Hi, one of our robot customers is bringing out a small six-axis arm and wants us to build the wrist motor: an 80 W AC servo with a holding brake and an absolute encoder, 10,000 a year. It has to give 0.255 N m at 3,000 rpm all day, 0.76 N m in bursts, and 5,000 rpm at the top. Their cabinet drive is 200 V class and good for 3.5 A peak. When power goes, the wrist mustn't drop, so hold 0.29 N m with nothing switched on. The brake supply is 24 V, can sag to 21.6 V, and gives 0.35 A.

It bolts to a 38 mm square face with a 30 mm pilot, 3 mm high, and four M3 screws on a 45 mm circle. The shaft is 8 mm with a 3 mm key and ends 25 mm from that face. Their pulley or gear puts 68 N across it, 16 mm out, and pushes it inward with 58 N. Behind the face we get 130 mm of length, 45 mm of width, and on the side where the leads come out 35 mm from the shaft's centre for the housing, or 65 mm with the leads. Keep it under 650 g, because the arm carries it. There's gear grease at the front and splashing all round, so IP65, though the plugs can stay open.

The arm must know its angle and its turns the moment it wakes, within 3 arc minutes. The harness has six power wires and four encoder wires, with their plugs, and a 3.6 V battery that can feed the encoder wires when the drive is off. We have our own machining, grinding, winding and test lines. Around us are the usual suppliers for forgings, mouldings, castings, gears, pressings, profiles, powder metal, springs, rubber, circuit boards, sheet metal, magnets and coatings.

## Design

**What the wrist asks of the motor**

80 W at 3,000 rpm is 80 / 314 = 0.255 N m, so the continuous torque and the power are one requirement. The peak is three times that. The arm has its own reduction, so the shaft drives directly and adds no backlash.

Three cases size the structure: 68 N across the shaft 16 mm beyond the mounting face, 58 N pushing it inward, and 0.29 N m held without power. The 38 mm face sets the diameter, and the 130 mm behind it must hold motor, brake and encoder in line.

**A body with screws beside the stator**

A 34 mm stator in a 38 mm tube leaves a 2 mm wall, which cannot take an M3 thread. A full 38 mm square could, but it adds about 310 mm² of section, or about 60 g along 72.5 mm. I choose a round tube with two flat pads, each 25 mm wide. The M3 threads lie on the centres of the pads' 2.5 mm corner radii, with 1 mm of metal outside them and 0.8 mm toward the stator. One pad also carries the cable cover.

The frame is extruded 6063-T6. A cast cup would need about 1 mm of draft on each side over this length, half of the wall. All seats are bored in one chucking, so stator and bearings share an axis. The front and rear brackets are die-cast A380 with turned seats.

The heated frame shrinks over the stator with 0.07 mm of grip, of which 0.04 mm is left at 100 °C. That stretches the wall to 70,000 × 0.04 / 34 = 82 MPa and presses at 82 × 2 / 17 = 9.7 MPa. At a friction of 0.1 it holds more than 50 N m, far above the peak.

**Torque from a 34 mm stator**

The stator has twelve teeth and the rotor eight poles. In a one-piece ring the tooth tips would stand about 0.8 mm apart, with no room for a winding needle. So each tooth is its own stack of 64 sheets of 0.5 mm M400-50A, wound in the open with 78 turns; the ring is then closed and welded. Film liners go round the coils, and glass-filled PBT insulators carry the end turns. A circuit-board ring joins four coils in series per phase, and the phases in star.

Sixteen neodymium arcs sit in two rows on a turned steel core. Cogging repeats every 15°, so a 7.5° offset sets the rows against each other. Glass tape keeps a loosened magnet out of the 0.3 mm air gap.

I estimate 0.29 N m per ampere with warm magnets: 0.98 A for the rated torque after drag, and 3 A for the peak. At 5,000 rpm the windings generate 0.29 × 524 / √3 = 88 V between lines, well inside a 200 V supply.

Heat is the harder limit. Four coils of 2.05 Ω make 8.2 Ω, and 3 × 0.98² × 8.2 = 24 W with cold copper, more when hot. It must leave through the shrunk frame and the mounting face.

**Shaft and bearings**

The bearings stand 79.7 mm apart, and the side load acts 21.5 mm ahead of the front one. The front bearing sees 68 × 101.2 / 79.7 = 86 N and the rear one 18 N. A 698 in front has a catalogue rating of about 2.2 kN, and a 696 serves behind. The highest plain stress is in the grinding relief under the front bearing, 7.7 mm across: 18.3 × 77.5 / 44.8 = 32 MPa of bending. The sharper circlip groove sees 68 × 18.5 / 43.1 = 29 MPa; even five times that for its notch, 146 MPa, is under the 250 MPa or so that C45 endures in rotation. The shaft is turned, milled for its keys and ground.

The front bearing locates the shaft. An inward push goes through the shaft's ring to the bearing, then into its bonded seat and the ring behind it. The rear bearing floats against a wave washer of about 20 N. The 58 N push overcomes that, so the shaft can move by the front bearing's own play.

**A brake that holds by itself**

Springs apply the brake and a coil frees it, so a power cut closes it. Behind the rear bearing, its 23.3 mm stack would cut the bearing span to 56.4 mm, raise the front load to 94 N and leave the encoder disc about 37 mm out on a free tail. I put it between stator and rear bracket, where the disc overhangs by about 14 mm.

Six springs give 8.45 N each. The friction disc rubs on its rim only, from about 19 to 23.5 mm, where the arm is longest. Two faces give 2 × 50.7 N × 0.4 × 10.6 mm = 0.43 N m. Worn to a 0.22 mm gap, it still holds 0.29 N m at a friction of 0.28.

The coil has 83 Ω and draws 24 / 83 = 0.29 A. The new gap is 0.1 mm, set by turned spacers, a faced disc and a ground armature. The armature and fixed plate are stamped from DC01. The yoke is pressed from iron powder, which forms the coil's room and lead slot directly. The toothed hub is sintered too, and the disc floats on it.

**Angle and turns on four wires**

A magnetic sensor alone would sit near a brake coil and is hard to hold to 3 arc minutes. I use a glass disc read through a 0.5 mm gap, wide enough for the shaft's end play. Error from an off-centre disc is its offset over the track radius: 0.003 / 8.5 rad = 1.2 arc minutes. So the disc is centred by camera while the shaft turns in its own bearings, and then glued.

A ring magnet on the same hub lets the board count turns. With the drive off, the battery feeds the two supply wires, so no further wires are needed. The encoder base is moulded in PPS-GF40, and dowels place the board on it.

**Leads and splashes**

The power lead leaves toward the mounting face under a moulded cover. A tie drawn into its jacket bears on two ribbed jaws, so a tug stops before the five splices. The earth wire has the most slack. A suppressor lies across the brake wires at the plug.

The encoder lead leaves through a slanted clamp on the cap. Its wires make a loop inside, so the cap can be drawn off and the lead unplugged. Moulded nitrile bushes seal both cables. Under the cap and cover, stops set the 1 mm gaskets to 0.8 mm. A lip seal faces the gear grease.

At this volume moulds and dies are justified for the brackets, covers, bobbin and rubber. Castings and plastic mouldings ask for draft; the castings' seats, joint faces and screw holes are then machined.

**Building and opening it**

The stator goes into the frame first. The rotor, already in the front bracket, enters from the front, because its magnets are 17.4 mm across their tape and the connection ring behind the stator has a bore of 15.8 mm. The brake follows from the rear with its coil powered, so its disc can find the hub's teeth. Then come the rear bearing, rear bracket, encoder and cap. Splices and cover close the side. The encoder opens with two cap screws; reaching the brake means removing the encoder, rear bracket and rear bearing, and cutting the brake's two splices.

**Check against the brief**

- Continuous torque at 3,000 rpm: to be tested for temperature. The wire carries about 18 A/mm², which is the motor's main risk. With the brake's 7 W added, the hot winding's temperature must be worked out before release.
- Peak torque at 3 A and 5,000 rpm: to be tested; the estimates fit the drive's 3.5 A and 200 V.
- Holding 0.29 N m: to be tested; calculated at 0.43 N m new.
- Brake current: met, 0.29 A at 24 V against 0.35 A.
- Release at 21.6 V: to be tested. At 120 °C and the worn gap I estimate 51 N of pull against 49 N of springs. That is too close for an estimate, so a wear limit below 0.22 mm must be worked out.
- Shaft loads: met for strength, 146 MPa at the groove against about 250 MPa. Under 0.56 × 86 + 1.7 × 58 = 147 N the front bearing lasts about 18,600 h at 3,000 rpm; the customer has to name the hours needed.
- Mounting face, pilot, screw circle and shaft: met, at 38 mm square, 30 × 3 mm, 45 mm for M3, and 8 mm with a 3 mm key, 25 mm out.
- Length: met, 115 of 130 mm. Width: met, 42.6 of 45 mm over the cap's ears. Lead side: met, 31.6 of 35 mm to the clamp, and about 55 of 65 mm over the encoder lead as laid.
- Mass: about 550 g by estimate against 650 g, to be weighed.
- Harness: six power and four encoder wires are drawn with plugs; which types they must mate with is to be asked.
- IP65 apart from the plugs: to be tested.
- 3 arc minutes, and turn counting on the battery: to be tested.
- Yearly volume: the processes suit it; the pace of the winding and test lines is to be tested.

The encoder lead has no tie like the power lead's; only its bush grips it. This stays open: the clamp needs an anchor for the jacket, or the customer must agree to support the lead close by.

design.py (build123d, millimetres) builds the pieces and their assembly, and ends with product, the parts list, where each made piece names the folder of its shop programs. Its other words: bodies: what moves as one, the first standing still; joins: how the copies of a body hold; joints: a tree, each at 0 in the pose drawn; after: joints that move first; flexible: thin and springy; stops: copies that meet at the end of a range; springs: their two ends; cables: drawn only; order: each copy with the way it comes from, and how far; show: about six seconds of the product at work; part_of: the larger machine; in_place: wound, tied or threaded where it sits; yearly: how many are made in a year; spec: the ratings, loads, sizes and flows of such a product; drives: what moves each axis; tools: tool points with their payload. Part 1 of 2:

FILE: design.py
"""80 W AC servo motor with holding brake and absolute encoder, for the wrist of a small robot arm."""
import math

from build123d import *


# ---------------------------------------------------------------- outside
BODY_D = 38
PAD_W, PAD_R, PAD_BLEND = 25, 2.5, 1
FRAME_Z, FRAME_L = 28.5, 72.5
FRONT_Z = FRAME_Z + FRAME_L
FRONT_L, FLANGE_T, FLANGE_R = 14, 6, 2.5
FLANGE_Z = FRONT_Z + FRONT_L
PILOT_D, PILOT_H = 30, 3
MOUNT_CIRCLE, MOUNT_HOLE = 45, 3.4
TIE_X, TIE_Y = 10, 16.5
TIES = [(sx * TIE_X, sy * TIE_Y) for sy in (-1, 1) for sx in (-1, 1)]
NOTCH_W, NOTCH_DEEP = 6, 3.8
SHAFT_D, SHAFT_OUT = 8, 25
GASKET_T, GASKET_SET = 1, 0.8  # stops on cap and cover set this squeeze
DRAFT, INSIDE_R = 1, 0.5

# ---------------------------------------------------------------- fits and screws
PLAY, LEAD_IN = 0.03, 0.3
SHRINK = 0.07  # the frame's grip on the stator; 0.04 of it is left at 100 C
CAST_STOCK, CAST_DRAFT = 0.5, 0.8
PITCH = {2: 0.4, 2.5: 0.45, 3: 0.5}
CLEAR = {2: 2.2, 2.5: 2.7, 3: 3.4}
DRILL_ANGLE = 118
TAPPING_PILOT = 1.8

# ---------------------------------------------------------------- stator
SLOTS, POLES = 12, 8
STATOR_D, STATOR_BORE = 34, 18
SHEET_T, SHEETS = 0.5, 64
STACK_Z, STACK_L = 66.5, SHEET_T * SHEETS
TOOTH_W, SLOT_IN, SLOT_OUT = 2.4, 9.9, 15
SHOE_W, SHOE_BACK = 3.9, 9.4
RIB_D, RIB_AT, WELD_GROOVE = 0.6, 16.1, 0.3
PEG_HOLE, PEG_AT, PEG_L, PEG_FOOT = 1, 15.9, 1.5, 0.6  # behind the tooth, where its flux has divided
LINER_T, LINER_PLAY, LINER_TUCK = 0.125, 0.02, 1.5
LINER_CUFF, LINER_SCREEN = 2, 5.6  # beyond the stack: the creepage to the iron, and the screen round the end turns
FORMER_WALL, FORMER_BRIDGE, FORMER_IN_H, FORMER_OUT_H = 0.8, 2.4, 4, 6
FORMER_IN_W, FORMER_OUT_W, FORMER_D = 4.4, 6, 31.8
COIL_IN, COIL_OUT, COIL_WIRE = SLOT_IN + LINER_T, SLOT_OUT - LINER_T, 0.31  # 0.265 wire over its grade 2 enamel
PIN_D, PIN_GRIP, PIN_X, PIN_Y, PIN_L, PIN_DEEP = 0.6, 0.06, 9, 0.95, 5.5, 2
PIN_BOSS_X, PIN_BOSS_W, PIN_BOSS_LIFT = 8, 3.9, 0.8
RING_D, RING_BORE, RING_T, RING_HOLE, PHASE_HOLE = 31.6, 15.8, 1, 0.8, 0.9
RING_Z = STACK_Z - FORMER_OUT_H - RING_T
PHASE_R, PHASE_ANGLES = 14.2, (256, 270, 284)

# ---------------------------------------------------------------- frame, inside
BRAKE_BORE, RELIEF_D, RELIEF_L = 31.6, 33, 9
SPIGOT_L = 1.5
TIE_THREAD, TIE_DRILL = 7.5, 9.5
REAR_X, REAR_Y = 8.5, 15.2
REARS = [(sx * REAR_X, sy * REAR_Y) for sy in (-1, 1) for sx in (-1, 1)]
SMALL_THREAD, SMALL_DRILL = 5.5, 7
WINDOW_W, WINDOW_L, WINDOW_Z, WINDOW_LINING = 7, 18, 52.5, 2.6
EARTH_X, EARTH_Z = 6.7, 50.5

# ---------------------------------------------------------------- bearings and front bracket, inside
FRONT_BEARING = (8, 19, 6, 11.5, 12)  # 698: bore, outside, width, inner ring's outside, outer ring's bore
REAR_BEARING = (6, 15, 5, 8.9, 9.35)  # 696
FRONT_BEARING_Z, REAR_BEARING_Z = 106.5, 27.3
BOSS_D, BOSS_Z, SHOULDER_BORE = 24, 3.4, 16
POCKET_D, POCKET_TOP_D, POCKET_TOP, RIB_W, RIB_Z = 32.4, 28.4, 12, 1.6, 5
SEAL_D, SEAL_L = 18, 4
FRONT_SEAT_D = FRONT_BEARING[1] + 0.02  # the outer ring is bonded in it
BORE_CLIP = (20, 15.8, 1, 1.1)  # DIN 472 19: groove, bore, thickness, groove's width
BORE_CLIP_Z = FRONT_BEARING_Z - BORE_CLIP[2]  # the groove's loaded flank; its spare width lies under the bearing's chamfer
SHAFT_CLIP = (7.6, 10.8, 0.8, 0.9)  # DIN 471 8: groove, outside, thickness, groove's width

# ---------------------------------------------------------------- rear bracket
PLUG_T, PLUG_BACK, LUG_T, LUG_W, LUG_ROOT = 5.5, 0.3, 3.5, 4, 14
REAR_HUB_D, FLOOR_BORE = 20, 11
WAVE_GAP, WAVE_T, WAVE_PRESS, WAVE_D, WAVE_BORE = 0.8, 0.2, 0.2, 14.7, 11.6  # the bearings' play and narrow rings open the gap to the washer's working height; it is drawn 0.2 into its bearing
SCREW_R, BRAKE_R, FOOT_W = 13.25, 13.7, 4.4
BRAKE_ANGLES, FOOT_ANGLES = (90, 210, 330), (30, 150, 270)

# ---------------------------------------------------------------- brake
YOKE_Z, YOKE_D, YOKE_L, YOKE_BORE = FRAME_Z + PLUG_T, 31.2, 18, 8
POLE_D, COIL_ROOM_D, COIL_ROOM_L, LEAD_SLOT, LEAD_SLOT_R = 15, 23.6, 14.7, 6, 10.5
YOKE_PILOT_H, YOKE_PILOT_BORE, YOKE_STOCK = 1, 11, 0.25  # the pilot centres in the bearing's seat, 0.7 clear of its floating ring
YOKE_THREAD, YOKE_DRILL = 6, 7.2
SPRINGS, SPRING_D, SPRING_WIRE, SPRING_POCKET, SPRING_DEEP = 6, 2.5, 0.4, 2.7, 10
SPRING_COILS, SPRING_FREE = 16, 14.9  # 1.76 N/mm, 8.4 N each
BRAKE_GAP, ARMATURE_T, ARMATURE_BORE = 0.1, 1.8, 8.4  # turned spacers, a faced disc and a ground armature hold the gap within 0.03
LEAD_NOTCH_W, LEAD_NOTCH_R = 5, 13
LINING_D, LINING_BORE, LINING_T, LINING_RELIEF = 23.5, 19, 2, 0.25  # it rubs on its rim only, where friction has the longest arm
LINING_BOSS_D, LINING_BOSS_H = 17.6, 3.4
PLATE_D, PLATE_BORE, PLATE_T, PLATE_EAR = 25, 18.8, 1.4, 6
ARMATURE_Z = YOKE_Z + YOKE_L + BRAKE_GAP
LINING_Z = ARMATURE_Z + ARMATURE_T
PLATE_Z = LINING_Z + LINING_T
SPACER_D, SPACER_L, SPACER_SLOT = 3.2, BRAKE_GAP + ARMATURE_T + LINING_T, 3.4
BOBBIN_Z, BOBBIN_WALL, BOBBIN_L, BOBBIN_PLAY, TAPE_T = YOKE_Z + YOKE_L - COIL_ROOM_L, 0.8, 14.4, 0.1, 0.1
TAG_X, TAG_W, TAG_FROM, TAG_TO, TAG_PIN_L, TAG_PIN_DEEP = 1.6, 2, 10.7, 12.7, 3.6, 1.5
TAG_Z, TAIL_D, TAIL_R, POTTING_L = BOBBIN_WALL - TAG_W / 2, 0.3, 14.4, 5.2
SPLINES, SPLINE_ROOT, SPLINE_TIP, SPLINE_W, SPLINE_PLAY = 12, 13, 15, 1.8, 0.05
SPLINE_L, SPLINE_LEAD, PUNCH_FLAT = 3.1, 0.4, 0.15
HUB_Z, HUB_L, HUB_BORE = round(LINING_Z + 0.4, 1), 7.5, 8

# ---------------------------------------------------------------- rotor
SHAFT_Z = 18.5
STUB_D, WAIST_D, NECK_D, CORE_BORE, COLLAR_D = 5.5, 7.5, 8.8, 9, 10.5
KNURL_GRIP = 0.08
CORE_D, MAGNET_D, MAGNET_ARC, MAGNET_EDGE, ROW_SKEW, WRAP_T = 13.4, 17, 42, 1.45, 7.5, 0.2
OUT_KEY = (3, 14, 1.8, FLANGE_Z + 16)  # ISO 773: width, length, seat's depth, middle
HUB_KEY = (2, 6, 1.2, HUB_Z + 3.2)
KEY_GRIP, KEY_END = 0.02, 0.1
END_THREAD, END_DRILL, CENTRE = 6, 8, 0.4
RELIEF_W, RELIEF_DEEP = 0.8, 0.15

# ---------------------------------------------------------------- encoder
BASE_Z, BASE_T, BASE_D, BASE_BORE, BASE_SPIGOT = 20, 2, 30.4, 8.6, 1.5
BASE_FOOT = FRAME_Z - LUG_T - BASE_Z
POST_D, POST_HOLE = 4.4, 6
DOWEL_D, DOWEL_PLAY, DOWEL_FOOT, DOWEL_PLACES = 1.5, 0.05, 2.2, ((90, 105), (330, 315))  # the angles of a post, and of the dowel beside it
TRACK_R, TRACK_ANGLE, LAMP_PINS, LAMP_PAD_R, LAMP_WAY, LAMP_HOLE, LAMP_WIRE_D = 8.5, 120, 2.54, 13, 1.2, 0.7, 0.6
LAMP_D, LAMP_L, LAMP_FLANGE = 4.7, 4.2, 5.3  # TO-46 can with a collimating lens
DISC_Z, DISC_D, DISC_T, DISC_BORE = 15.7, 21, 1, 8.2  # the bore leaves room to centre the tracks on the running shaft
READ_GAP, RECEIVER_H = 0.5, 0.9
TURN_MAGNET_D, TURN_MAGNET_BORE, TURN_MAGNET_T = 12, 8, 1
DISC_HUB_Z, DISC_HUB_L, DISC_FLANGE_T, HEAD_BORE, HEAD_DEEP = DISC_Z - TURN_MAGNET_T, 9.3, 1.2, 5, 2.6
BOARD_T, BOARD_D, BOARD_FLAT, BOARD_HOLE = 1.6, 32.4, 13, 2.4
BOARD_Z = DISC_Z - READ_GAP - RECEIVER_H - BOARD_T
SIDE_NOTCH_D = 9.6
SOCKET_Y, SOCKET_H, SOCKET_PITCH, PLUG_W, PLUG_IN, PLUG_OUT = -6.2, 4.25, 1.25, 6.25, 3.2, 2.5
LOOP_R = 4.5

# ---------------------------------------------------------------- encoder cap and cable clamp
CAP_H, CAP_WALL, CAP_EDGE = FRAME_Z - GASKET_SET, 1.6, 1.5
EAR_X, EAR_D, EAR_T, GROOVE_W = 17.4, 7.8, 2, 4.6
BAND_D, BAND_FROM, BAND_TO, BAND_SLOPE = 41, 4.6, 11.3, 1.5
OUTLET_Y, OUTLET_Z, OUTLET_ANGLE = -27.25, 19.35, 39
CLAMP_W, CLAMP_FACE, CLAMP_WALL, CLAMP_TOE_Y, CLAMP_TOE_Z, CLAMP_SCREWS = 23.2, 13.7, 1.3, -23, 0.3, 16
NOZZLE_D, NOZZLE_L, NOZZLE_GAP, BUSH_D, BUSH_SQUEEZE = 11, 16, 1.6, 9.2, 0.4
WIRE_WAY_W, WIRE_WAY_H = 6.8, 4.8  # the JST GH plug of the made-up lead passes
CABLE_D, CABLE_WAY = 7.2, 7.5
BUSH_BORE, BUSH_GROW = 7, 0.15  # each bush is moulded small on its cable and large in its seat

# ---------------------------------------------------------------- power cover
COVER_L, COVER_W, COVER_H, COVER_WALL, COVER_LEAN = 45, 24, 11, 1.6, 15.5
COVER_TAIL_W, COVER_TAIL_H, COVER_WAIST, COVER_CREASE, COVER_END_LEAN = 19, 4.6, 26, 29, 6
COVER_SCREW_X, COVER_SCREW_Y, COVER_SEAT, RECESS_D = 8.2, 33.5, 3.6, 5.8
TAIL_SCREW_Y, TAIL_SEAT, COLLAR_STOP_D = 3.6, 1.5, 4
COVER_SCREWS = [(-COVER_SCREW_X, COVER_SCREW_Y), (COVER_SCREW_X, COVER_SCREW_Y), (0, TAIL_SCREW_Y)]
POWER_H, POWER_NECK, POWER_BUSH_W, JAW_GAP, JAW_FROM, JAW_TO = 4.8, 8.8, 11, 6.6, 29, 38.5
JAW_RIB, JAW_RIBS, JACKET_END = 0.5, (32, 35.5), 25.5
ANCHOR_D, ANCHOR_BORE, ANCHOR_W, ANCHOR_HEAD = 8, 6.4, 1.8, 2.8  # a tie drawn into the jacket, which a pull lays against the jaws
SPLICE_D, SPLICE_TIP, SPLICE_BORE, SPLICE_L = 3.4, 2.4, 2.9, 8
PHASE_SPLICES, BRAKE_SPLICES = [(x, 16.6, 2) for x in (-5.4, -1.5, 2.4)], [(-7.4, 20.6, 2), (-5.8, 20.6, 5.6)]  # their mouths, in the cover

CORE_WIRE_D, SIGNAL_WIRE_D, PHASE_WIRE_D, BRAKE_WIRE_D = 1.5, 1, 1.3, 1
POWER_PITCH, POWER_PLUG = 4.14, (14, 9.8, 23.7)
SIGNAL_PITCH, SIGNAL_PLUG, SIGNAL_HOOD = 2.5, (11.3, 6.6, 10), (13.6, 8.4, 9.5)
SUPPRESSOR_D, SUPPRESSOR_L = 10.4, 24

UP = (Align.CENTER, Align.CENTER, Align.MIN)
DOWN = (Align.CENTER, Align.CENTER, Align.MAX)


# ================================================================ helpers
def tan(degrees):
    return math.tan(math.radians(degrees))


def polar(r, degrees):
    return r * math.cos(math.radians(degrees)), r * math.sin(math.radians(degrees))


def outline(points, plane=Plane.XZ, radius=0):
    """A closed polygon; on XZ it is the half section of a round piece."""
    with BuildSketch(plane) as sketch:
        with BuildLine():
            Polyline(*points, close=True)
        make_face()
        if radius:
            fillet(sketch.vertices(), radius)
    return sketch.sketch


def tube_section(outside, bore, start, end):
    return outline([(bore / 2, start), (outside / 2, start), (outside / 2, end), (bore / 2, end)])


def wire_end(pin, wire, *path):
    """Three turns round a terminal pin, which stands along z of the plane pin, and their way to the winding."""
    with BuildPart() as end:
        with BuildLine() as way:
            FilletPolyline(*path, radius=wire)
        with BuildSketch(Plane(way.line @ 0, z_dir=way.line % 0)):
            Circle(wire / 2)
        sweep(path=way.line)
        with Locations(pin):
            Cylinder(PIN_D / 2 + wire, 3 * wire, align=UP)
            Cylinder(PIN_D / 2, 3 * wire, align=UP, mode=Mode.SUBTRACT)
    return end.part


def tapped_hole(d, thread, drilled):
    """A blind tapped hole from z = 0 downward, with the drill's point."""
    core = (d - PITCH[d]) / 2
    with BuildPart() as hole:
        revolve(outline([(0, 0), (d / 2, 0), (d / 2, -thread), (core, -thread), (core, -drilled), (0, -drilled - core / tan(DRILL_ANGLE / 2))]), Axis.Z)
    return hole.part


def body_section(z=0.0, inset=0.0):
    """The tube with its two pads, which frame, front bracket, gasket and cap share."""
    with BuildSketch(Plane.XY.offset(z)) as sketch:
        Circle(BODY_D / 2 - inset)
        RectangleRounded(PAD_W - 2 * inset, BODY_D - 2 * inset, PAD_R - inset)
        fillet([v for v in sketch.vertices() if abs(v.X) > TIE_X + 0.1 and 1 < abs(v.Y) < TIE_Y - 0.1], PAD_BLEND + inset)
    return sketch.sketch


def drafted_body(top, depth, draft=DRAFT):
    """The same section, narrowing downward by the draft."""
    with BuildPart() as body:
        loft([body_section(top), body_section(top - depth, depth * tan(draft))], ruled=True)
    return body.part


# ================================================================ housing
def make_frame():
    seat = STACK_Z - FRAME_Z
    with BuildPart() as frame:
        extrude(body_section(), FRAME_L)
        revolve(outline([(0, 0), (BRAKE_BORE / 2 + LEAD_IN, 0), (BRAKE_BORE / 2, LEAD_IN), (BRAKE_BORE / 2, seat - RELIEF_L - 1), (RELIEF_D / 2, seat - RELIEF_L), (RELIEF_D / 2, seat), (STATOR_D / 2, seat),
                         (STATOR_D / 2, FRAME_L - LEAD_IN), (STATOR_D / 2 + LEAD_IN, FRAME_L), (0, FRAME_L)]), Axis.Z, mode=Mode.SUBTRACT)
        with Locations(*[(x, y, FRAME_L) for x, y in TIES]):
            add(tapped_hole(3, TIE_THREAD, TIE_DRILL), mode=Mode.SUBTRACT)
        with Locations(*REARS, (EAR_X, 0), (-EAR_X, 0)):
            add(tapped_hole(2, SMALL_THREAD, SMALL_DRILL), rotation=(180, 0, 0), mode=Mode.SUBTRACT)
        with BuildSketch(Plane.XZ.offset(BODY_D / 2)):
            with Locations((0, WINDOW_Z - FRAME_Z)):
                SlotOverall(WINDOW_L, WINDOW_W, rotation=90)
            with Locations(*COVER_SCREWS, (EARTH_X, EARTH_Z - FRAME_Z)):
                Circle(2.5 / 2)
        extrude(amount=-BODY_D / 4, mode=Mode.SUBTRACT)
    return frame.part


def front_pocket(bottom):
    """Room for the end turns, and four pockets between the ribs of the bearing's boss."""
    boss = BOSS_Z - CAST_STOCK
    with BuildPart() as pocket:
        revolve(outline([(0, bottom), (POCKET_D / 2, bottom), (POCKET_D / 2 - 0.2, RIB_Z - 1), (POCKET_TOP_D / 2, POCKET_TOP), (BOSS_D / 2 + 0.4, POCKET_TOP), (BOSS_D / 2, boss), (0, boss)]), Axis.Z)
        with BuildSketch(Plane.XY.offset(POCKET_TOP)):
            for x, y in TIES:
                angle = math.degrees(math.atan2(y, x))
                with Locations(polar((BOSS_D + POCKET_D) / 4, angle)):
                    Rectangle(POCKET_D - BOSS_D, RIB_W + 0.6, rotation=angle)
        extrude(amount=RIB_Z - POCKET_TOP, taper=2.5, mode=Mode.SUBTRACT)
        flanks = pocket.faces().filter_by(GeomType.PLANE).filter_by(lambda face: abs(face.normal_at().Z) < 0.5)
        fillet(flanks.edges().filter_by_position(Axis.Z, RIB_Z + 1, POCKET_TOP - 1) + pocket.edges().group_by(Axis.Z)[-1], INSIDE_R)
    return pocket.part


def front_casting():
    """The front bracket as it leaves the die; z = 0 is its joint with the frame."""
    s = CAST_STOCK
    top, bottom = FRONT_L + PILOT_H + s, -SPIGOT_L - s
    seat = FRONT_BEARING_Z - FRONT_Z + FRONT_BEARING[2]
    with BuildPart() as casting:
        add(drafted_body(FRONT_L, FRONT_L + s, draft=CAST_DRAFT))
        with BuildSketch(Plane.XY.offset(FRONT_L)) as flange:
            RectangleRounded(BODY_D, BODY_D, FLANGE_R)
        extrude(amount=-FLANGE_T, taper=CAST_DRAFT)
        extrude(flange.sketch, s)
        revolve(outline([(0, FRONT_L), (PILOT_D / 2 + s + 0.15, FRONT_L), (PILOT_D / 2 + s, top), (0, top)]), Axis.Z)
        revolve(outline([(0, bottom), (STATOR_D / 2 + s, bottom), (STATOR_D / 2 + s + 0.1, 0), (0, 0)]), Axis.Z)
        add(front_pocket(bottom), mode=Mode.SUBTRACT)
        revolve(outline([(0, 0), (FRONT_BEARING[1] / 2 - s + 0.2, 0), (FRONT_BEARING[1] / 2 - s - 0.3, seat - s), (SHOULDER_BORE / 2 - s, seat - s), (SHOULDER_BORE / 2 - s, top - SEAL_L),
                         (SEAL_D / 2 - s - 0.2, top - SEAL_L), (SEAL_D / 2 - s, top), (0, top)]), Axis.Z, mode=Mode.SUBTRACT)
        with BuildSketch(Plane.XY.offset(FRONT_L - NOTCH_DEEP)):
            with Locations(*[(x, y + math.copysign(NOTCH_W / 2, y)) for x, y in TIES]):
                SlotCenterToCenter(NOTCH_W, NOTCH_W, rotation=90)
        extrude(amount=NOTCH_DEEP + s, taper=-2, mode=Mode.SUBTRACT)
    return casting.part


def make_front_bracket():
    top, low = FRONT_L + PILOT_H, FRONT_BEARING_Z - FRONT_Z
    spigot, bore, c = (STATOR_D - PLAY) / 2, FRONT_SEAT_D / 2, LEAD_IN
    with BuildPart() as bracket:
        add(front_casting())
        revolve(outline([(0, top), (PILOT_D / 2 - c, top), (PILOT_D / 2, top - c), (PILOT_D / 2, FRONT_L), (BODY_D, FRONT_L), (BODY_D, top + 2), (0, top + 2)]), Axis.Z, mode=Mode.SUBTRACT)
        revolve(outline([(0, -SPIGOT_L), (spigot - c, -SPIGOT_L), (spigot, c - SPIGOT_L), (spigot, 0), (BODY_D, 0), (BODY_D, -2 * SPIGOT_L), (0, -2 * SPIGOT_L)]), Axis.Z, mode=Mode.SUBTRACT)
        revolve(outline([(0, 0), (BOSS_D / 2 + 0.5, 0), (BOSS_D / 2 + 0.5, BOSS_Z), (bore + c, BOSS_Z), (bore, BOSS_Z + c), (bore, low + FRONT_BEARING[2]), (SHOULDER_BORE / 2, low + FRONT_BEARING[2]),
                         (SHOULDER_BORE / 2, top - SEAL_L), (SEAL_D / 2, top - SEAL_L), (SEAL_D / 2, top - c), (SEAL_D / 2 + c, top), (0, top)]), Axis.Z, mode=Mode.SUBTRACT)
        with Locations((0, 0, BORE_CLIP_Z - FRONT_Z)):
            Cylinder(BORE_CLIP[0] / 2, BORE_CLIP[3], align=UP, mode=Mode.SUBTRACT)
        with BuildSketch():
            with Locations(*TIES):
                Circle(CLEAR[3] / 2)
            with PolarLocations(MOUNT_CIRCLE / 2, 4, 45):
                Circle(MOUNT_HOLE / 2)
        extrude(amount=FRONT_L, mode=Mode.SUBTRACT)
    return bracket.part


def rear_casting():
    """The rear bracket as it leaves the die; z = 0 is the frame's rear end."""
    s, floor = CAST_STOCK, REAR_BEARING_Z - WAVE_GAP - FRAME_Z
    top, bottom = PLUG_T + s, -LUG_T - s
    with BuildPart() as casting:
        revolve(outline([(0, bottom), (REAR_HUB_D / 2 - 0.15, bottom), (REAR_HUB_D / 2, PLUG_BACK - 0.5), (REAR_HUB_D / 2 + 0.5, PLUG_BACK), (BRAKE_BORE / 2 + s + 0.15, PLUG_BACK), (BRAKE_BORE / 2 + s + 0.15, s), (BRAKE_BORE / 2 + s, top), (0, top)]), Axis.Z)
        with BuildSketch(Plane.XY.offset(s)):
            for x, y in REARS:
                root = Vector(x, y).normalized() * LUG_ROOT
                SlotCenterPoint((root + Vector(x, y)) / 2, (x, y), LUG_W)
            for angle in FOOT_ANGLES:
                SlotCenterPoint(polar(SCREW_R - 2, angle), polar(SCREW_R, angle), FOOT_W + 0.3)
        extrude(amount=bottom - s, taper=1.5)
        revolve(outline([(0, bottom), (FLOOR_BORE / 2 - s, bottom), (FLOOR_BORE / 2 - s, floor + s), (REAR_BEARING[1] / 2 - s - 0.25, floor + s), (REAR_BEARING[1] / 2 - s + 0.1, top), (0, top)]), Axis.Z, mode=Mode.SUBTRACT)
    return casting.part


def make_rear_bracket():
    top, floor, c = PLUG_T, REAR_BEARING_Z - WAVE_GAP - FRAME_Z, LEAD_IN
    plug, bore = (BRAKE_BORE - PLAY) / 2, REAR_BEARING[1] / 2
    with BuildPart() as bracket:
        add(rear_casting())
        revolve(outline([(0, top), (plug - c, top), (plug, top - c), (plug, 0), (BODY_D, 0), (BODY_D, top + 2), (0, top + 2)]), Axis.Z, mode=Mode.SUBTRACT)
        revolve(outline([(0, -LUG_T - 2), (BODY_D, -LUG_T - 2), (BODY_D, -LUG_T), (FLOOR_BORE / 2 + c, -LUG_T), (FLOOR_BORE / 2, c - LUG_T), (FLOOR_BORE / 2, floor), (bore, floor), (bore, top - c), (bore + c, top), (0, top)]),
                Axis.Z, mode=Mode.SUBTRACT)
        with BuildSketch():
            with Locations(*REARS):
                Circle(CLEAR[2] / 2)
            with Locations(*[polar(BRAKE_R, a) for a in BRAKE_ANGLES]):
                Circle(CLEAR[2] / 2)
            with Locations(*[polar(SCREW_R, a) for a in FOOT_ANGLES]):
                Circle(2 / 2)
        extrude(amount=top, both=True, mode=Mode.SUBTRACT)
    return bracket.part


# ================================================================ stator
def sheet_section():
    """One T-shaped segment, its tooth along x, with a rib on one flank and a groove in the other."""
    half, outside, shoe = 180 / SLOTS, (STATOR_D + SHRINK) / 2, math.sqrt((STATOR_BORE / 2) ** 2 - (SHOE_W / 2) ** 2)
    rim = half - math.degrees(WELD_GROOVE / outside)
    side = [(shoe, SHOE_W / 2), (SHOE_BACK, SHOE_W / 2), (SLOT_IN, TOOTH_W / 2), (SLOT_OUT, TOOTH_W / 2), (SLOT_OUT, SLOT_OUT * tan(half)), polar(outside - WELD_GROOVE, half), polar(outside, rim)]
    with BuildSketch() as sketch:
        with BuildLine():
            Polyline(*side)
            ThreePointArc(polar(outside, rim), (outside, 0), polar(outside, -rim))
            Polyline(*[(x, -y) for x, y in side])
            ThreePointArc((shoe, SHOE_W / 2), (STATOR_BORE / 2, 0), (shoe, -SHOE_W / 2))
        make_face()
        with Locations(polar(RIB_AT, half)):
            Circle(RIB_D / 2)
        with Locations(polar(RIB_AT, -half)):
            Circle(RIB_D / 2 + 0.02, mode=Mode.SUBTRACT)
        with Locations((PEG_AT, 0)):
            Circle(PEG_HOLE / 2, mode=Mode.SUBTRACT)
    return sketch.sketch


def make_stator_sheet():
    with BuildPart() as sheet:
        extrude(sheet_section(), SHEET_T, dir=(0, 0, 1))
    return sheet.part


def make_insulator():
    """The former that carries a coil over one end of its tooth; the liners' cuffs lie along its bridge."""
    w = FORMER_WALL
    with BuildPart() as former:
        with Locations(((SLOT_IN + SLOT_OUT) / 2, 0)):
            Box(SLOT_OUT - SLOT_IN + w, TOOTH_W, FORMER_BRIDGE, align=UP)
        fillet(former.edges().filter_by(Axis.X).group_by(Axis.Z)[-1], w)
        with BuildSketch():
            with Locations((SLOT_IN - w / 2, 0)):
                Rectangle(w, FORMER_IN_W)
        extrude(amount=FORMER_IN_H, taper=0.6)
        with BuildSketch():
            with Locations((SLOT_OUT + w, 0)):
                Rectangle(2 * w, FORMER_OUT_W)
            Circle(FORMER_D / 2, mode=Mode.INTERSECT)
        extrude(amount=FORMER_OUT_H, taper=0.6)
        with Locations((PEG_AT, 0)):
            Box(PEG_HOLE - 0.1, 2 * PEG_HOLE, PEG_FOOT, align=UP)
            Cylinder(PEG_HOLE / 2 - 0.06, PEG_L, align=DOWN)
    return former.part


def make_terminal_insulator():
    """The rear former: a boss behind the rotor's end holds the two pins on which the winder ties off."""
    with BuildPart() as former:
        add(make_insulator())
        with BuildSketch(Plane.XY.offset(PIN_BOSS_LIFT)):
            with Locations((PIN_BOSS_X, 0)):
                Rectangle(SLOT_IN - FORMER_WALL / 2 - PIN_BOSS_X, PIN_BOSS_W, align=(Align.MIN, Align.CENTER))
        extrude(amount=FORMER_IN_H - PIN_BOSS_LIFT, taper=0.6)
        with Locations(*[(PIN_X, y, FORMER_IN_H) for y in (-PIN_Y, PIN_Y)]):
            Cylinder((PIN_D - PIN_GRIP) / 2, PIN_DEEP, align=DOWN, mode=Mode.SUBTRACT)
    return former.part


def make_terminal_pin(long):
    with BuildPart() as pin:
        Cylinder(PIN_D / 2, long, align=UP)
        chamfer(pin.edges().filter_by(GeomType.CIRCLE), 0.15)
    return pin.part


def slot_side(x, films):
    """A tooth's half of the slot ends here, behind so many films."""
    return x, x * tan(180 / SLOTS) - (films * LINER_T + math.ceil(films) * LINER_PLAY) / math.cos(math.pi / SLOTS)


def liner_line():
    """The middle of the film: tuck, lip, web, back, and the flap that laps over the tuck."""
    inner, outer, flank = SLOT_IN + LINER_T / 2, SLOT_OUT - LINER_T / 2, (TOOTH_W + LINER_T) / 2
    return [slot_side(inner + LINER_TUCK, 1.5), slot_side(inner, 1.5), (inner, flank), (outer, flank), slot_side(outer, 0.5), slot_side(inner + LINER_T, 0.5)]


def make_slot_liner():
    """Film all round one side of a coil. Its flap is folded down after winding, and parts the coil from the next phase."""
    line = liner_line()
    screen = [(line[3][0], TOOTH_W / 2 + 3 * LINER_T), *line[4:]]
    with BuildPart() as liner:
        for points, beyond in ((line, LINER_CUFF), (screen, LINER_SCREEN)):
            with BuildSketch():
                with BuildLine():
                    FilletPolyline(*points, radius=1.5 * LINER_T)
                trace(line_width=LINER_T)
            extrude(amount=STACK_L / 2 + beyond, both=True)
    return liner.part


def make_coil():
    """78 turns on one tooth, where flawless layers would hold 87; z = 0 is the middle of the stack."""
    inner_w, inner_l, bend = TOOTH_W + 2 * LINER_T, STACK_L + 2 * FORMER_BRIDGE, FORMER_BRIDGE - LINER_CUFF
    boss = -STACK_L / 2 - FORMER_IN_H
    with BuildPart() as coil:
        for x, y in (slot_side(COIL_IN, 2), slot_side(COIL_OUT, 1)):
            build = y - inner_w / 2
            with BuildSketch(Plane.YZ.offset(x)):
                RectangleRounded(inner_w + 2 * build, inner_l + 2 * build, build + bend)
        loft(ruled=True)
        with BuildSketch(Plane.YZ.offset(COIL_IN)):
            RectangleRounded(inner_w, inner_l, bend)
        extrude(amount=COIL_OUT - COIL_IN, mode=Mode.SUBTRACT)
        chamfer(coil.faces().filter_by(Plane.YZ).edges(), LINER_T)
        for y in (-PIN_Y, PIN_Y):
            add(wire_end(Plane((PIN_X, y, boss - 0.1), z_dir=(0, 0, -1)), COIL_WIRE, (PIN_X + PIN_D / 2, y, boss - COIL_WIRE), (COIL_IN + 0.5, y, boss - COIL_WIRE), (COIL_IN + 1.5, y / 2, boss + 1)))
    return coil.part


def pin_places():
    """Where each coil's start and finish meet the connection ring."""
    return [[tuple(Vector(PIN_X, y).rotate(Axis.Z, k * 360 / SLOTS))[:2] for y in (-PIN_Y, PIN_Y)] for k in range(SLOTS)]


def make_connection_ring():
    with BuildPart() as ring:
        with BuildSketch():
            Circle(RING_D / 2)
            Circle(RING_BORE / 2, mode=Mode.SUBTRACT)
            with Locations(*[p for pair in pin_places() for p in pair]):
                Circle(RING_HOLE / 2, mode=Mode.SUBTRACT)
            with Locations(*[polar(PHASE_R, a) for a in PHASE_ANGLES]):
                Circle(PHASE_HOLE / 2, mode=Mode.SUBTRACT)
        extrude(amount=RING_T)
    return ring.part


# ================================================================ rotor
def shaft_steps():
    """Diameter and top of each step, from the encoder end; heights are the motor's."""
    return [(STUB_D - PLAY, REAR_BEARING_Z - 0.5), (REAR_BEARING[0], REAR_BEARING_Z + REAR_BEARING[2]), (WAIST_D, HUB_Z - 0.5), (HUB_BORE - PLAY, HUB_Z + HUB_L), (NECK_D, STACK_Z),
            (CORE_BORE + KNURL_GRIP, STACK_Z + STACK_L), (COLLAR_D, FRONT_BEARING_Z), (SHAFT_D, FLANGE_Z + SHAFT_OUT)]


def shaft_reliefs():
    """Diameter and lower edge of the grinding relief at each ground shoulder."""
    steps = shaft_steps()
    return [(steps[1][0], steps[1][1] - RELIEF_W), (steps[3][0], steps[3][1] - RELIEF_W), (SHAFT_D, FRONT_BEARING_Z)]


def make_shaft():
    length = FLANGE_Z + SHAFT_OUT - SHAFT_Z
    with BuildPart() as shaft:
        start = SHAFT_Z
        for d, top in shaft_steps():
            with Locations((0, 0, start - SHAFT_Z)):
                Cylinder(d / 2, top - start, align=UP)
            start = top
        rims = shaft.edges().filter_by(GeomType.CIRCLE).group_by(Axis.Z)
        chamfer(rims[-1], 0.5)
        chamfer(shaft.edges().filter_by(GeomType.CIRCLE).group_by(Axis.Z)[0], LEAD_IN)
        lead_ins = [shaft.edges().filter_by(GeomType.CIRCLE).filter_by(lambda e: abs(e.arc_center.Z + SHAFT_Z - shaft_steps()[k][1]) < 0.01).sort_by(SortBy.RADIUS)[-1] for k in (0, 2)]
        chamfer(lead_ins, 0.2)
        groove = FRONT_BEARING_Z + FRONT_BEARING[2] - SHAFT_Z
        revolve(tube_section(SHAFT_D + 1, SHAFT_CLIP[0], groove, groove + SHAFT_CLIP[3]), Axis.Z, mode=Mode.SUBTRACT)
        for d, start in shaft_reliefs():
            revolve(tube_section(d + 0.2, d - 2 * RELIEF_DEEP, start - SHAFT_Z, start + RELIEF_W - SHAFT_Z), Axis.Z, mode=Mode.SUBTRACT)
        for width, long, deep, middle in (OUT_KEY, HUB_KEY):
            with BuildSketch(Plane.YZ.offset(SHAFT_D / 2 - deep)):
                with Locations((0, middle - SHAFT_Z)):
                    SlotOverall(long + KEY_END, width - KEY_GRIP, rotation=90)
            extrude(amount=SHAFT_D / 2, mode=Mode.SUBTRACT)
        add(tapped_hole(2.5, END_THREAD, END_DRILL), rotation=(180, 0, 0), mode=Mode.SUBTRACT)
        with Locations((0, 0, length)):
            add(tapped_hole(3, END_THREAD, END_DRILL), mode=Mode.SUBTRACT)
            Cone(3 / 2, 3 / 2 + CENTRE, CENTRE, align=DOWN, mode=Mode.SUBTRACT)
        Cone(2.5 / 2 + CENTRE, 2.5 / 2, CENTRE, align=UP, mode=Mode.SUBTRACT)
    return shaft.part


def make_key(width, long):
    with BuildPart() as key:
        with BuildSketch(Plane.YZ):
            SlotOverall(long, width, rotation=90)
        extrude(amount=width)
    return key.part


def make_rotor_core():
    with BuildPart() as core:
        revolve(tube_section(CORE_D, CORE_BORE, 0, STACK_L), Axis.Z)
        chamfer(core.edges().filter_by(GeomType.CIRCLE), LEAD_IN)
    return core.part


def make_magnet():
    """An arc with thinned edges, against cogging."""
    half, seat = MAGNET_ARC / 2, CORE_D / 2 + 0.02
    with BuildPart() as magnet:
        with BuildSketch():
            with BuildLine():
                ThreePointArc(polar(seat, -half), (seat, 0), polar(seat, half))
                ThreePointArc(polar(seat + MAGNET_EDGE, -half), (MAGNET_D / 2, 0), polar(seat + MAGNET_EDGE, half))
                for a in (-half, half):
                    Line(polar(seat, a), polar(seat + MAGNET_EDGE, a))
            make_face()
        extrude(amount=STACK_L / 2, dir=(0, 0, 1))
    return magnet.part


def make_ring(outside, bore, thick):
    with BuildPart() as ring:
        revolve(tube_section(outside, bore, 0, thick), Axis.Z)
    return ring.part


def make_inner_ring(bearing):
    with BuildPart() as ring:
        revolve(tube_section(bearing[3], bearing[0], 0, bearing[2]), Axis.Z)
        chamfer(ring.edges().filter_by(GeomType.CIRCLE).group_by(SortBy.RADIUS)[0], 0.2)
    return ring.part


def make_outer_ring(bearing):
    with BuildPart() as ring:
        revolve(tube_section(bearing[1], bearing[4], 0, bearing[2]), Axis.Z)
        chamfer(ring.edges().filter_by(GeomType.CIRCLE).group_by(SortBy.RADIUS)[-1], LEAD_IN)
    return ring.part


def make_circlip(outside, bore, thick):
    with BuildPart() as clip:
        revolve(tube_section(outside, bore, 0, thick), Axis.Z, 320)
    return clip.part


def make_wave_washer():
    rise = (WAVE_GAP + WAVE_PRESS - WAVE_T) / 2
    with BuildPart() as washer:
        rims = [Edge.make_spline([Vector(*polar(d / 2, a), rise * (1 - math.cos(math.radians(3 * a)))) for a in range(0, 360, 15)], periodic=True) for d in (WAVE_BORE, WAVE_D)]
        extrude(Face.make_surface_from_curves(*rims), WAVE_T, dir=(0, 0, 1))
    return washer.part


def make_shaft_seal():
    """Its open side and lip face outward, toward the gear's grease, whose pressure closes the lip."""
    r, lip, top, back = SEAL_D / 2, SHAFT_D / 2 - 0.15, SEAL_L, 1.2
    with BuildPart() as seal:
        revolve(outline([(r - 0.3, 0), (r, 0.3), (r, top), (r - back, top), (r - back, back), (lip + 1.6, back), (lip + 1.6, top - 0.2), (lip + 0.6, top - 0.2), (lip, top - 1), (lip + 0.6, top - 2.2), (lip + 0.6, 0)]), Axis.Z)
    return seal.part


# ================================================================ brake
def lead_slot():
    with BuildSketch() as sketch:
        with Locations((0, -LEAD_SLOT_R)):
            RectangleRounded(LEAD_SLOT, YOKE_D, INSIDE_R, align=(Align.CENTER, Align.MAX))
    return sketch.sketch


def yoke_compact():
    """The yoke as it is pressed and sintered: two poles, the coil's room and the slot for its terminals and leads."""
    with BuildPart() as yoke:
        s, pilot = YOKE_STOCK, REAR_BEARING[1] / 2
        revolve(outline([(YOKE_BORE / 2, -YOKE_PILOT_H - s), (pilot + s, -YOKE_PILOT_H - s), (pilot + 2 * s, -s), (YOKE_D / 2, -s), (YOKE_D / 2, YOKE_L + s), (YOKE_BORE / 2, YOKE_L + s)]), Axis.Z)
        revolve(tube_section(COIL_ROOM_D, POLE_D, YOKE_L - COIL_ROOM_L, YOKE_L + s), Axis.Z, mode=Mode.SUBTRACT)
        extrude(lead_slot(), YOKE_L + s, both=True, mode=Mode.SUBTRACT)
    return yoke.part


def make_brake_yoke():
    with BuildPart() as yoke:
        add(yoke_compact())
        pilot, low = (REAR_BEARING[1] - PLAY) / 2, -YOKE_PILOT_H
        revolve(outline([(0, 0), (YOKE_PILOT_BORE / 2, 0), (YOKE_PILOT_BORE / 2, low), (pilot - LEAD_IN, low), (pilot, low + LEAD_IN), (pilot, 0), (YOKE_D, 0), (YOKE_D, 2 * low), (0, 2 * low)]), Axis.Z, mode=Mode.SUBTRACT)
        split(bisect_by=Plane.XY.offset(YOKE_L), keep=Keep.BOTTOM)
        with Locations((0, 0, YOKE_L)):
            with PolarLocations(BRAKE_R, SPRINGS):
                Hole(SPRING_POCKET / 2, SPRING_DEEP)
        for z, turn in ((YOKE_L, 0), (0, 180)):
            with Locations(*[(*polar(BRAKE_R, a), z) for a in BRAKE_ANGLES]):
                add(tapped_hole(2, YOKE_THREAD, YOKE_DRILL), rotation=(turn, 0, 0), mode=Mode.SUBTRACT)
    return yoke.part


def bobbin_sizes():
    """Radii of bore, barrel and flanges."""
    bore = POLE_D / 2 + BOBBIN_PLAY
    return bore, bore + BOBBIN_WALL + 0.1, COIL_ROOM_D / 2 - BOBBIN_PLAY


def tag_planes(out):
    """Along each of the bobbin's two pins, so far out from its tag."""
    return [Plane((x, -TAG_TO - out, TAG_Z), (1, 0, 0), (0, -1, 0)) for x in (-TAG_X, TAG_X)]


def make_brake_bobbin():
    """Two tags on its rear flange hold the terminal pins; the wire's ends reach them through the notch between."""
    bore, barrel, rim = bobbin_sizes()
    w, long = BOBBIN_WALL, BOBBIN_L
    with BuildPart() as bobbin:
        revolve(outline([(bore + 0.1, 0), (rim, 0), (rim, w), (barrel, w + 0.15), (barrel, long - w - 0.15), (rim, long - w), (rim, long), (bore + 0.1, long), (bore, long / 2)]), Axis.Z)
        fillet(bobbin.edges().filter_by(GeomType.CIRCLE).filter_by(lambda e: abs(e.radius - barrel) < 0.01), w / 2)
        with Locations(*tag_planes(0)):
            Box(TAG_W, TAG_W, TAG_TO - TAG_FROM, align=DOWN)
            Cylinder((PIN_D - PIN_GRIP) / 2, TAG_PIN_DEEP, align=DOWN, mode=Mode.SUBTRACT)
        with Locations((0, -barrel - w / 2)):
            Box(2 * TAG_X - TAG_W, rim, 2 * w, align=(Align.CENTER, Align.MAX, Align.MIN), mode=Mode.SUBTRACT)
    return bobbin.part


def make_brake_coil():
    """Its two ends are skeined, and tied off on the bobbin's pins."""
    _, barrel, rim = bobbin_sizes()
    top, out = rim - TAPE_T - 0.05, -TAG_TO - 0.5
    with BuildPart() as coil:
        revolve(outline([(barrel, BOBBIN_WALL + 0.15), (top, BOBBIN_WALL + 0.01), (top, BOBBIN_L - BOBBIN_WALL - 0.01), (barrel, BOBBIN_L - BOBBIN_WALL - 0.15)]), Axis.Z)
        fillet(coil.edges().filter_by(GeomType.CIRCLE).group_by(SortBy.RADIUS)[0], BOBBIN_WALL / 2)
        for s, pin in zip((-1, 1), tag_planes(0.05)):
            x = s * TAIL_D
            add(wire_end(pin, TAIL_D, (s * (TAG_X - PIN_D / 2), out, TAG_Z), (x, out, TAG_Z), (x, -rim, TAG_Z), (x, -barrel - 1, 2 * BOBBIN_WALL)))
    return coil.part


def make_coil_tape():
    outside = 2 * bobbin_sizes()[2] - 0.1
    return make_ring(outside, outside - 2 * TAPE_T, BOBBIN_L - 2 * BOBBIN_WALL - 0.1)


def make_brake_potting():
    """Resin in the yoke's slot: it covers the terminals and anchors the two leads; z = 0 is the bobbin's rear face."""
    with BuildPart() as potting:
        with BuildSketch():
            add(lead_slot())
            Circle(YOKE_D / 2 - 0.1, mode=Mode.INTERSECT)
        extrude(amount=POTTING_L)
        extrude(potting.faces().sort_by(Axis.Z)[0], BOBBIN_Z - YOKE_Z - 0.3)
        Cylinder(COIL_ROOM_D / 2, POTTING_L, align=UP, mode=Mode.SUBTRACT)
        with Locations((0, -TAG_FROM, TAG_Z)):
            Box(2 * TAG_X + TAG_W, TAG_TO - TAG_FROM + 1, TAG_W, align=(Align.CENTER, Align.MAX, Align.CENTER), mode=Mode.SUBTRACT)
        with Locations(*tag_planes(0)):
            Cylinder(PIN_D / 2, TAG_PIN_L - TAG_PIN_DEEP, align=UP, mode=Mode.SUBTRACT)
        with Locations(*[(x, -TAIL_R, TAG_Z) for x in (-TAG_X, TAG_X)]):
            Cylinder(BRAKE_WIRE_D / 2, 2 * POTTING_L, align=UP, mode=Mode.SUBTRACT)
    return potting.part


def armature_section():
    """Three slots ride on the spacers. The notch over the yoke's slot lets the coil's leads go ahead of the brake through the frame's bore."""
    with BuildSketch() as sketch:
        Circle(YOKE_D / 2)
        for angle in BRAKE_ANGLES:
            SlotCenterPoint(polar(BRAKE_R + 2, angle), polar(BRAKE_R, angle), SPACER_SLOT, mode=Mode.SUBTRACT)
        with Locations((0, -LEAD_NOTCH_R)):
            RectangleRounded(LEAD_NOTCH_W, YOKE_D, 1, align=(Align.CENTER, Align.MAX), mode=Mode.SUBTRACT)
        fillet([v for v in sketch.vertices() if abs(Vector(v).length - YOKE_D / 2) < 0.01 and abs(v.Y) > 0.01], 1)
        Circle(ARMATURE_BORE / 2, mode=Mode.SUBTRACT)
    return sketch.sketch


def make_armature():
    with BuildPart() as armature:
        extrude(armature_section(), ARMATURE_T)
    return armature.part


def plate_section():
    with BuildSketch() as sketch:
        Circle(PLATE_D / 2)
        for angle in BRAKE_ANGLES:
            with Locations(polar(YOKE_D / 2, angle)):
                Rectangle(YOKE_D / 2, PLATE_EAR, rotation=angle, align=(Align.MAX, Align.CENTER))
        Circle(YOKE_D / 2, mode=Mode.INTERSECT)
        for angle in BRAKE_ANGLES:
            SlotCenterPoint(polar(BRAKE_R + 2, angle), polar(BRAKE_R, angle), CLEAR[2], mode=Mode.SUBTRACT)
        fillet([v for v in sketch.vertices() if abs(Vector(v).length - PLATE_D / 2) < 0.01 and abs(v.Y) > 0.01], 1.5)
        fillet([v for v in sketch.vertices() if abs(Vector(v).length - YOKE_D / 2) < 0.01], 0.6)
        Circle(PLATE_BORE / 2, mode=Mode.SUBTRACT)
    return sketch.sketch


def make_brake_plate():
    with BuildPart() as plate:
        extrude(plate_section(), PLATE_T)
    return plate.part


def spline_section(grow=0.0):
    with BuildSketch() as sketch:
        Circle(SPLINE_ROOT / 2 + 2 * grow)
        with PolarLocations(SPLINE_TIP / 2 + 2 * grow - 1.5, SPLINES):
            RectangleRounded(3, SPLINE_W + 2 * grow, 0.4)
    return sketch.sketch


def lining_moulding(stock=0.0):
    """The friction disc, with stock on the two faces of its rim; its teeth have their lead-in on the boss, which meets the hub first."""
    bore, boss, top = LINING_BORE / 2, LINING_BOSS_D / 2, LINING_T + stock
    with BuildPart() as disc:
        revolve(outline([(0, LINING_RELIEF), (bore - LINING_RELIEF - stock, LINING_RELIEF), (bore + stock, -stock), (LINING_D / 2, -stock), (LINING_D / 2, top), (boss + 0.3 + stock, top), (boss + 0.3, LINING_T - LINING_RELIEF),
                         (boss, LINING_T - LINING_RELIEF), (boss, LINING_BOSS_H), (0, LINING_BOSS_H)]), Axis.Z)
        extrude(spline_section(SPLINE_PLAY), LINING_BOSS_H, mode=Mode.SUBTRACT)
        chamfer(disc.faces().sort_by(Axis.Z)[-1].inner_wires()[0].edges(), LEAD_IN)
    return disc.part


def make_friction_disc():
    return lining_moulding()

def make_brake_hub(bore=HUB_BORE):
    """Its teeth are pointed toward the brake, and end short of the connection ring."""
    width, _, deep, _ = HUB_KEY
    with BuildPart() as hub:
        with BuildSketch(Plane.XY.offset(SPLINE_LEAD)):
            add(spline_section())
        extrude(amount=SPLINE_L - SPLINE_LEAD)
        with BuildSketch(Plane.XY.offset(SPLINE_LEAD)):
            add(spline_section())
            offset(amount=-PUNCH_FLAT, kind=Kind.INTERSECTION)
        extrude(amount=-SPLINE_LEAD, taper=30)
        with Locations((0, 0, SPLINE_L)):
            Cylinder(SPLINE_ROOT / 2, HUB_L - SPLINE_L, align=UP)
        with BuildSketch():
            Circle(bore / 2)
            Rectangle(HUB_BORE / 2 + width - deep + 0.2, width + 0.04, align=(Align.MIN, Align.CENTER))
        extrude(amount=HUB_L, mode=Mode.SUBTRACT)
    return hub.part


def make_brake_spacer():
    return make_ring(SPACER_D, CLEAR[2], SPACER_L)


def make_brake_spring():
    return make_ring(SPRING_D, SPRING_D - 2 * SPRING_WIRE, SPRING_DEEP + BRAKE_GAP)


# ================================================================ encoder
def dowel_places():
    return [polar(SCREW_R, angle) for _, angle in DOWEL_PLACES]


def make_encoder_base():
    post = BASE_Z - BOARD_Z - BOARD_T
    with BuildPart() as base:
        with BuildSketch():
            Circle(BASE_D / 2)
            with Locations(*[polar(SCREW_R, a) for a in BRAKE_ANGLES + FOOT_ANGLES]):
                Circle(POST_D / 2 + 0.2)
            with Locations((EAR_X, 0), (-EAR_X, 0)):
                Circle(SIDE_NOTCH_D / 2, mode=Mode.SUBTRACT)
        extrude(amount=BASE_T)
        with Locations(*[(*polar(SCREW_R, a), BASE_T) for a in FOOT_ANGLES]):
            Cone(POST_D / 2 + 0.05, POST_D / 2, BASE_FOOT - BASE_T, align=UP)
        with Locations(*[polar(SCREW_R, a) for a in BRAKE_ANGLES]):
            Cone(POST_D / 2, POST_D / 2 + 0.12, post, align=DOWN)
        with BuildSketch():
            for angles in DOWEL_PLACES:
                beside, dowel = (Vector(polar(SCREW_R, a)) for a in angles)
                SlotCenterPoint((beside + dowel) / 2, dowel, DOWEL_FOOT)
        extrude(amount=-post, taper=DRAFT)
        with Locations(*[(x, y, -post) for x, y in dowel_places()]):
            Cylinder(DOWEL_D / 2, BOARD_T + LEAD_IN, align=DOWN)
        chamfer(base.edges().group_by(Axis.Z)[0], LEAD_IN)
        spigot, top = (FLOOR_BORE - DOWEL_PLAY) / 2, BASE_FOOT + BASE_SPIGOT
        revolve(outline([(0, BASE_T), (spigot + 0.25, BASE_T), (spigot + 0.2, BASE_FOOT - 0.2), (spigot, BASE_FOOT - 0.2), (spigot, top - LEAD_IN), (spigot - LEAD_IN, top), (0, top)]), Axis.Z)
        Cone(BASE_BORE / 2 + 0.1, BASE_BORE / 2, top, align=UP, mode=Mode.SUBTRACT)
        with Locations(*[polar(SCREW_R, a) for a in FOOT_ANGLES]):
            Cylinder(CLEAR[2] / 2, BASE_FOOT, align=UP, mode=Mode.SUBTRACT)
        with Locations(*[(*polar(SCREW_R, a), -post) for a in BRAKE_ANGLES]):
            Cylinder(TAPPING_PILOT / 2, post, align=UP, mode=Mode.SUBTRACT)
        with Locations(polar(TRACK_R, TRACK_ANGLE)):
            Cylinder(LAMP_D / 2 + 0.03, BASE_T, align=UP, mode=Mode.SUBTRACT)
        with Locations(*lamp_pads()):
            Cylinder(LAMP_WAY / 2, BASE_T, align=UP, mode=Mode.SUBTRACT)
    return base.part


def disc_hub_section():
    pilot, flange, seat, c = (TURN_MAGNET_BORE - 0.06) / 2, DISC_Z + DISC_T - DISC_HUB_Z, SHAFT_Z - DISC_HUB_Z, LEAD_IN
    outside = [(pilot - c, 0), (pilot, c), (pilot, flange), (TURN_MAGNET_D / 2, flange), (TURN_MAGNET_D / 2, flange + DISC_FLANGE_T), (pilot, flange + DISC_FLANGE_T), (pilot, DISC_HUB_L - c), (pilot - c, DISC_HUB_L)]
    inside = [(STUB_D / 2 + c, DISC_HUB_L), (STUB_D / 2, DISC_HUB_L - c), (STUB_D / 2, seat), (CLEAR[2.5] / 2, seat), (CLEAR[2.5] / 2, HEAD_DEEP), (HEAD_BORE / 2, HEAD_DEEP), (HEAD_BORE / 2, 0)]
    return outside, inside


def make_disc_hub():
    outside, inside = disc_hub_section()
    with BuildPart() as hub:
        revolve(outline(outside + inside), Axis.Z)
    return hub.part


def make_lamp():
    with BuildPart() as lamp:
        Cylinder(LAMP_D / 2, LAMP_L, align=DOWN)
        fillet(lamp.edges().sort_by(Axis.Z)[0], LAMP_D / 4)
        Cylinder(LAMP_FLANGE / 2, 0.3, align=UP)
        with GridLocations(0, LAMP_PINS, 1, 2):
            Box(0.45, 0.45, 1.8, align=UP)
    return lamp.part


def lamp_pads():
    return [tuple(Vector(LAMP_PAD_R, s * LAMP_PINS / 2).rotate(Axis.Z, TRACK_ANGLE))[:2] for s in (-1, 1)]


def board_section():
    with BuildSketch() as sketch:
        Circle(BOARD_D / 2)
        with Locations((EAR_X, 0), (-EAR_X, 0)):
            Circle(SIDE_NOTCH_D / 2, mode=Mode.SUBTRACT)
        with Locations((0, -BOARD_FLAT)):
            Rectangle(BOARD_D, BOARD_D, align=(Align.CENTER, Align.MAX), mode=Mode.SUBTRACT)
    return sketch.sketch


def make_encoder_board():
    with BuildPart() as board:
        extrude(board_section(), BOARD_T)
        with Locations(*[polar(SCREW_R, a) for a in BRAKE_ANGLES]):
            Hole(BOARD_HOLE / 2)
        with Locations(*lamp_pads()):
            Hole(LAMP_HOLE / 2)
        with Locations(*dowel_places()):
            Hole((DOWEL_D + DOWEL_PLAY) / 2)
    return board.part


def make_board_socket():
    """A four-way side-entry socket (JST GH); its mouth is at y = 0."""
    with BuildPart() as socket:
        Box(PLUG_W + 2, 4.05, SOCKET_H, align=(Align.CENTER, Align.MIN, Align.MAX))
        with Locations((0, 0, -SOCKET_H / 2)):
            Box(PLUG_W, PLUG_IN, 3, align=(Align.CENTER, Align.MIN, Align.CENTER), mode=Mode.SUBTRACT)
    return socket.part


def make_board_plug():
    with BuildPart() as plug:
        with Locations((0, 0, -SOCKET_H / 2)):
            Box(PLUG_W + 0.04, PLUG_IN, 3, align=(Align.CENTER, Align.MIN, Align.CENTER))
            Box(PLUG_W, PLUG_OUT, SOCKET_H - 0.1, align=(Align.CENTER, Align.MAX, Align.CENTER))
    return plug.part


# ================================================================ cap, clamp and cover
OUTLET = Plane((0, OUTLET_Y, OUTLET_Z), (1, 0, 0), (0, -math.cos(math.radians(OUTLET_ANGLE)), math.sin(math.radians(OUTLET_ANGLE))))
COVER = Plane((0, -BODY_D / 2 - GASKET_SET, FRAME_Z), (1, 0, 0), (0, -1, 0))
WIRE_WAY_Z = OUTLET_Z + (OUTLET_Y + BODY_D / 2 - CAP_WALL / 2) * tan(OUTLET_ANGLE)


def cap_front(gap):
    """The cap's drafted front face, as the clamp and its bush see it, moved out by gap."""
    wall = Plane((0, -BODY_D / 2 - gap, CAP_H), (1, 0, 0), (0, -1, -tan(DRAFT)))
    return Plane(OUTLET.location.inverse() * wall.location)


def cap_room():
    """The hollow of the cap, between the walls of the two screw grooves."""
    with BuildPart() as pads:
        with BuildSketch(Plane.XY.offset(CAP_H)):
            RectangleRounded(PAD_W - 2 * CAP_WALL, BODY_D - 2 * CAP_WALL + 0.1, CAP_WALL)
        extrude(amount=CAP_WALL - CAP_H, taper=DRAFT)
        fillet(pads.edges().group_by(Axis.Z)[0], INSIDE_R)
    with BuildPart() as room:
        with Locations((0, 0, CAP_H)):
            Cone(BODY_D / 2 - CAP_WALL - (CAP_H - CAP_WALL) * tan(DRAFT), BODY_D / 2 - CAP_WALL, CAP_H - CAP_WALL, align=DOWN)
        fillet(room.edges().group_by(Axis.Z)[0], INSIDE_R + 0.1)
        add(pads.part)
        with Locations((EAR_X, 0), (-EAR_X, 0)):
            Cone(GROOVE_W / 2 + CAP_WALL + CAP_H * tan(DRAFT), GROOVE_W / 2 + CAP_WALL, CAP_H, align=UP, mode=Mode.SUBTRACT)
    return room.part


def clamp_boss():
    """A gusset on the cap's front, whose slanted end takes one of the clamp's screws."""
    upper, lower, root = (tuple(OUTLET.from_local_coords((0, u, n)))[1:] for u, n in ((POST_D / 2, -CLAMP_WALL), (-POST_D / 2, -CLAMP_WALL), (-POST_D / 2, -15)))
    with BuildPart() as boss:
        extrude(outline([upper, lower, root, (root[0], upper[1] + 0.2)], Plane.YZ), POST_D, both=True)
        with BuildSketch(Plane.XZ.offset(-root[0])):
            Rectangle(POST_D + 0.1, 2 * CAP_H)
        extrude(amount=BODY_D / 2, taper=0.6, mode=Mode.INTERSECT)
    return boss.part


def cap_moulding():
    crest = CAP_H - BAND_SLOPE
    with BuildPart() as bands:
        foot = BAND_D / 2 - crest * tan(DRAFT)
        revolve(outline([(0, CAP_EDGE), (foot - 1.3, CAP_EDGE), (foot, 3 * CAP_EDGE), (BAND_D / 2, crest), (BODY_D / 2 - 0.2, CAP_H), (0, CAP_H)]), Axis.Z)
        with BuildSketch(Plane.XY.offset(CAP_H)):
            with Locations((0, (BAND_FROM + BAND_TO) / 2), (0, -(BAND_FROM + BAND_TO) / 2)):
                Rectangle(2 * BAND_D, BAND_TO - BAND_FROM)
        extrude(amount=-CAP_H, taper=DRAFT, mode=Mode.INTERSECT)
    with BuildPart() as cap:
        add(drafted_body(CAP_H, CAP_H))
        fillet(cap.edges().group_by(Axis.Z)[0], CAP_EDGE)
        add(bands.part)
        with Locations((EAR_X, 0, CAP_H), (-EAR_X, 0, CAP_H)):
            Cylinder(EAR_D / 2, EAR_T, align=DOWN)
        with GridLocations(CLAMP_SCREWS, 0, 2, 1):
            add(clamp_boss())
        add(cap_room(), mode=Mode.SUBTRACT)
        with BuildSketch(Plane.XZ.offset(BODY_D / 2 - 2 * CAP_WALL)):
            with Locations((0, WIRE_WAY_Z)):
                RectangleRounded(WIRE_WAY_W, WIRE_WAY_H, INSIDE_R)
        extrude(amount=2 * CAP_WALL, taper=-DRAFT, mode=Mode.SUBTRACT)
        with BuildSketch(Plane.XY.offset(CAP_H - EAR_T)):
            with Locations((EAR_X + 3, 0), (-EAR_X - 3, 0)):
                SlotCenterToCenter(6, GROOVE_W)
        extrude(amount=EAR_T - CAP_H, taper=-DRAFT, mode=Mode.SUBTRACT)
        with Locations((EAR_X, 0, CAP_H), (-EAR_X, 0, CAP_H)):
            Cylinder(CLEAR[2] / 2, EAR_T, align=DOWN, mode=Mode.SUBTRACT)
        with BuildSketch(Plane.XY.offset(CAP_H)):  # beside each screw a stop lands on the rear bracket
            with Locations((EAR_X, 0), (-EAR_X, 0)):
                Circle(GROOVE_W / 2 + CAP_WALL - 0.1)
                Circle(GROOVE_W / 2 + 0.2, mode=Mode.SUBTRACT)
            Circle(BRAKE_BORE / 2 - 0.4, mode=Mode.INTERSECT)
        extrude(amount=GASKET_SET + PLUG_BACK)
    return cap.part


def make_encoder_cap():
    with BuildPart() as cap:
        add(cap_moulding())
        with Locations(OUTLET.offset(-CLAMP_WALL)):
            with GridLocations(CLAMP_SCREWS, 0, 2, 1):
                Cylinder(TAPPING_PILOT / 2, POST_HOLE, align=DOWN, mode=Mode.SUBTRACT)  # drilled, as the mould has no slanted slide
    return cap.part


def clamp_corners():
    """The clamp's side view in the outlet's plane: the rim at the top, the face's two edges, the toe, the rim at the foot."""
    local = lambda y, z: tuple(OUTLET.to_local_coords(Vector(0, y, z)))[1:]
    top = OUTLET.from_local_coords((0, CLAMP_FACE / 2, 0)).Z
    rim = lambda z: -BODY_D / 2 + (CAP_H - z) * tan(DRAFT) - 0.1
    return [local(rim(top), top), (CLAMP_FACE / 2, 0), (-CLAMP_FACE / 2, 0), local(CLAMP_TOE_Y, CLAMP_TOE_Z), local(rim(CLAMP_TOE_Z), CLAMP_TOE_Z)]
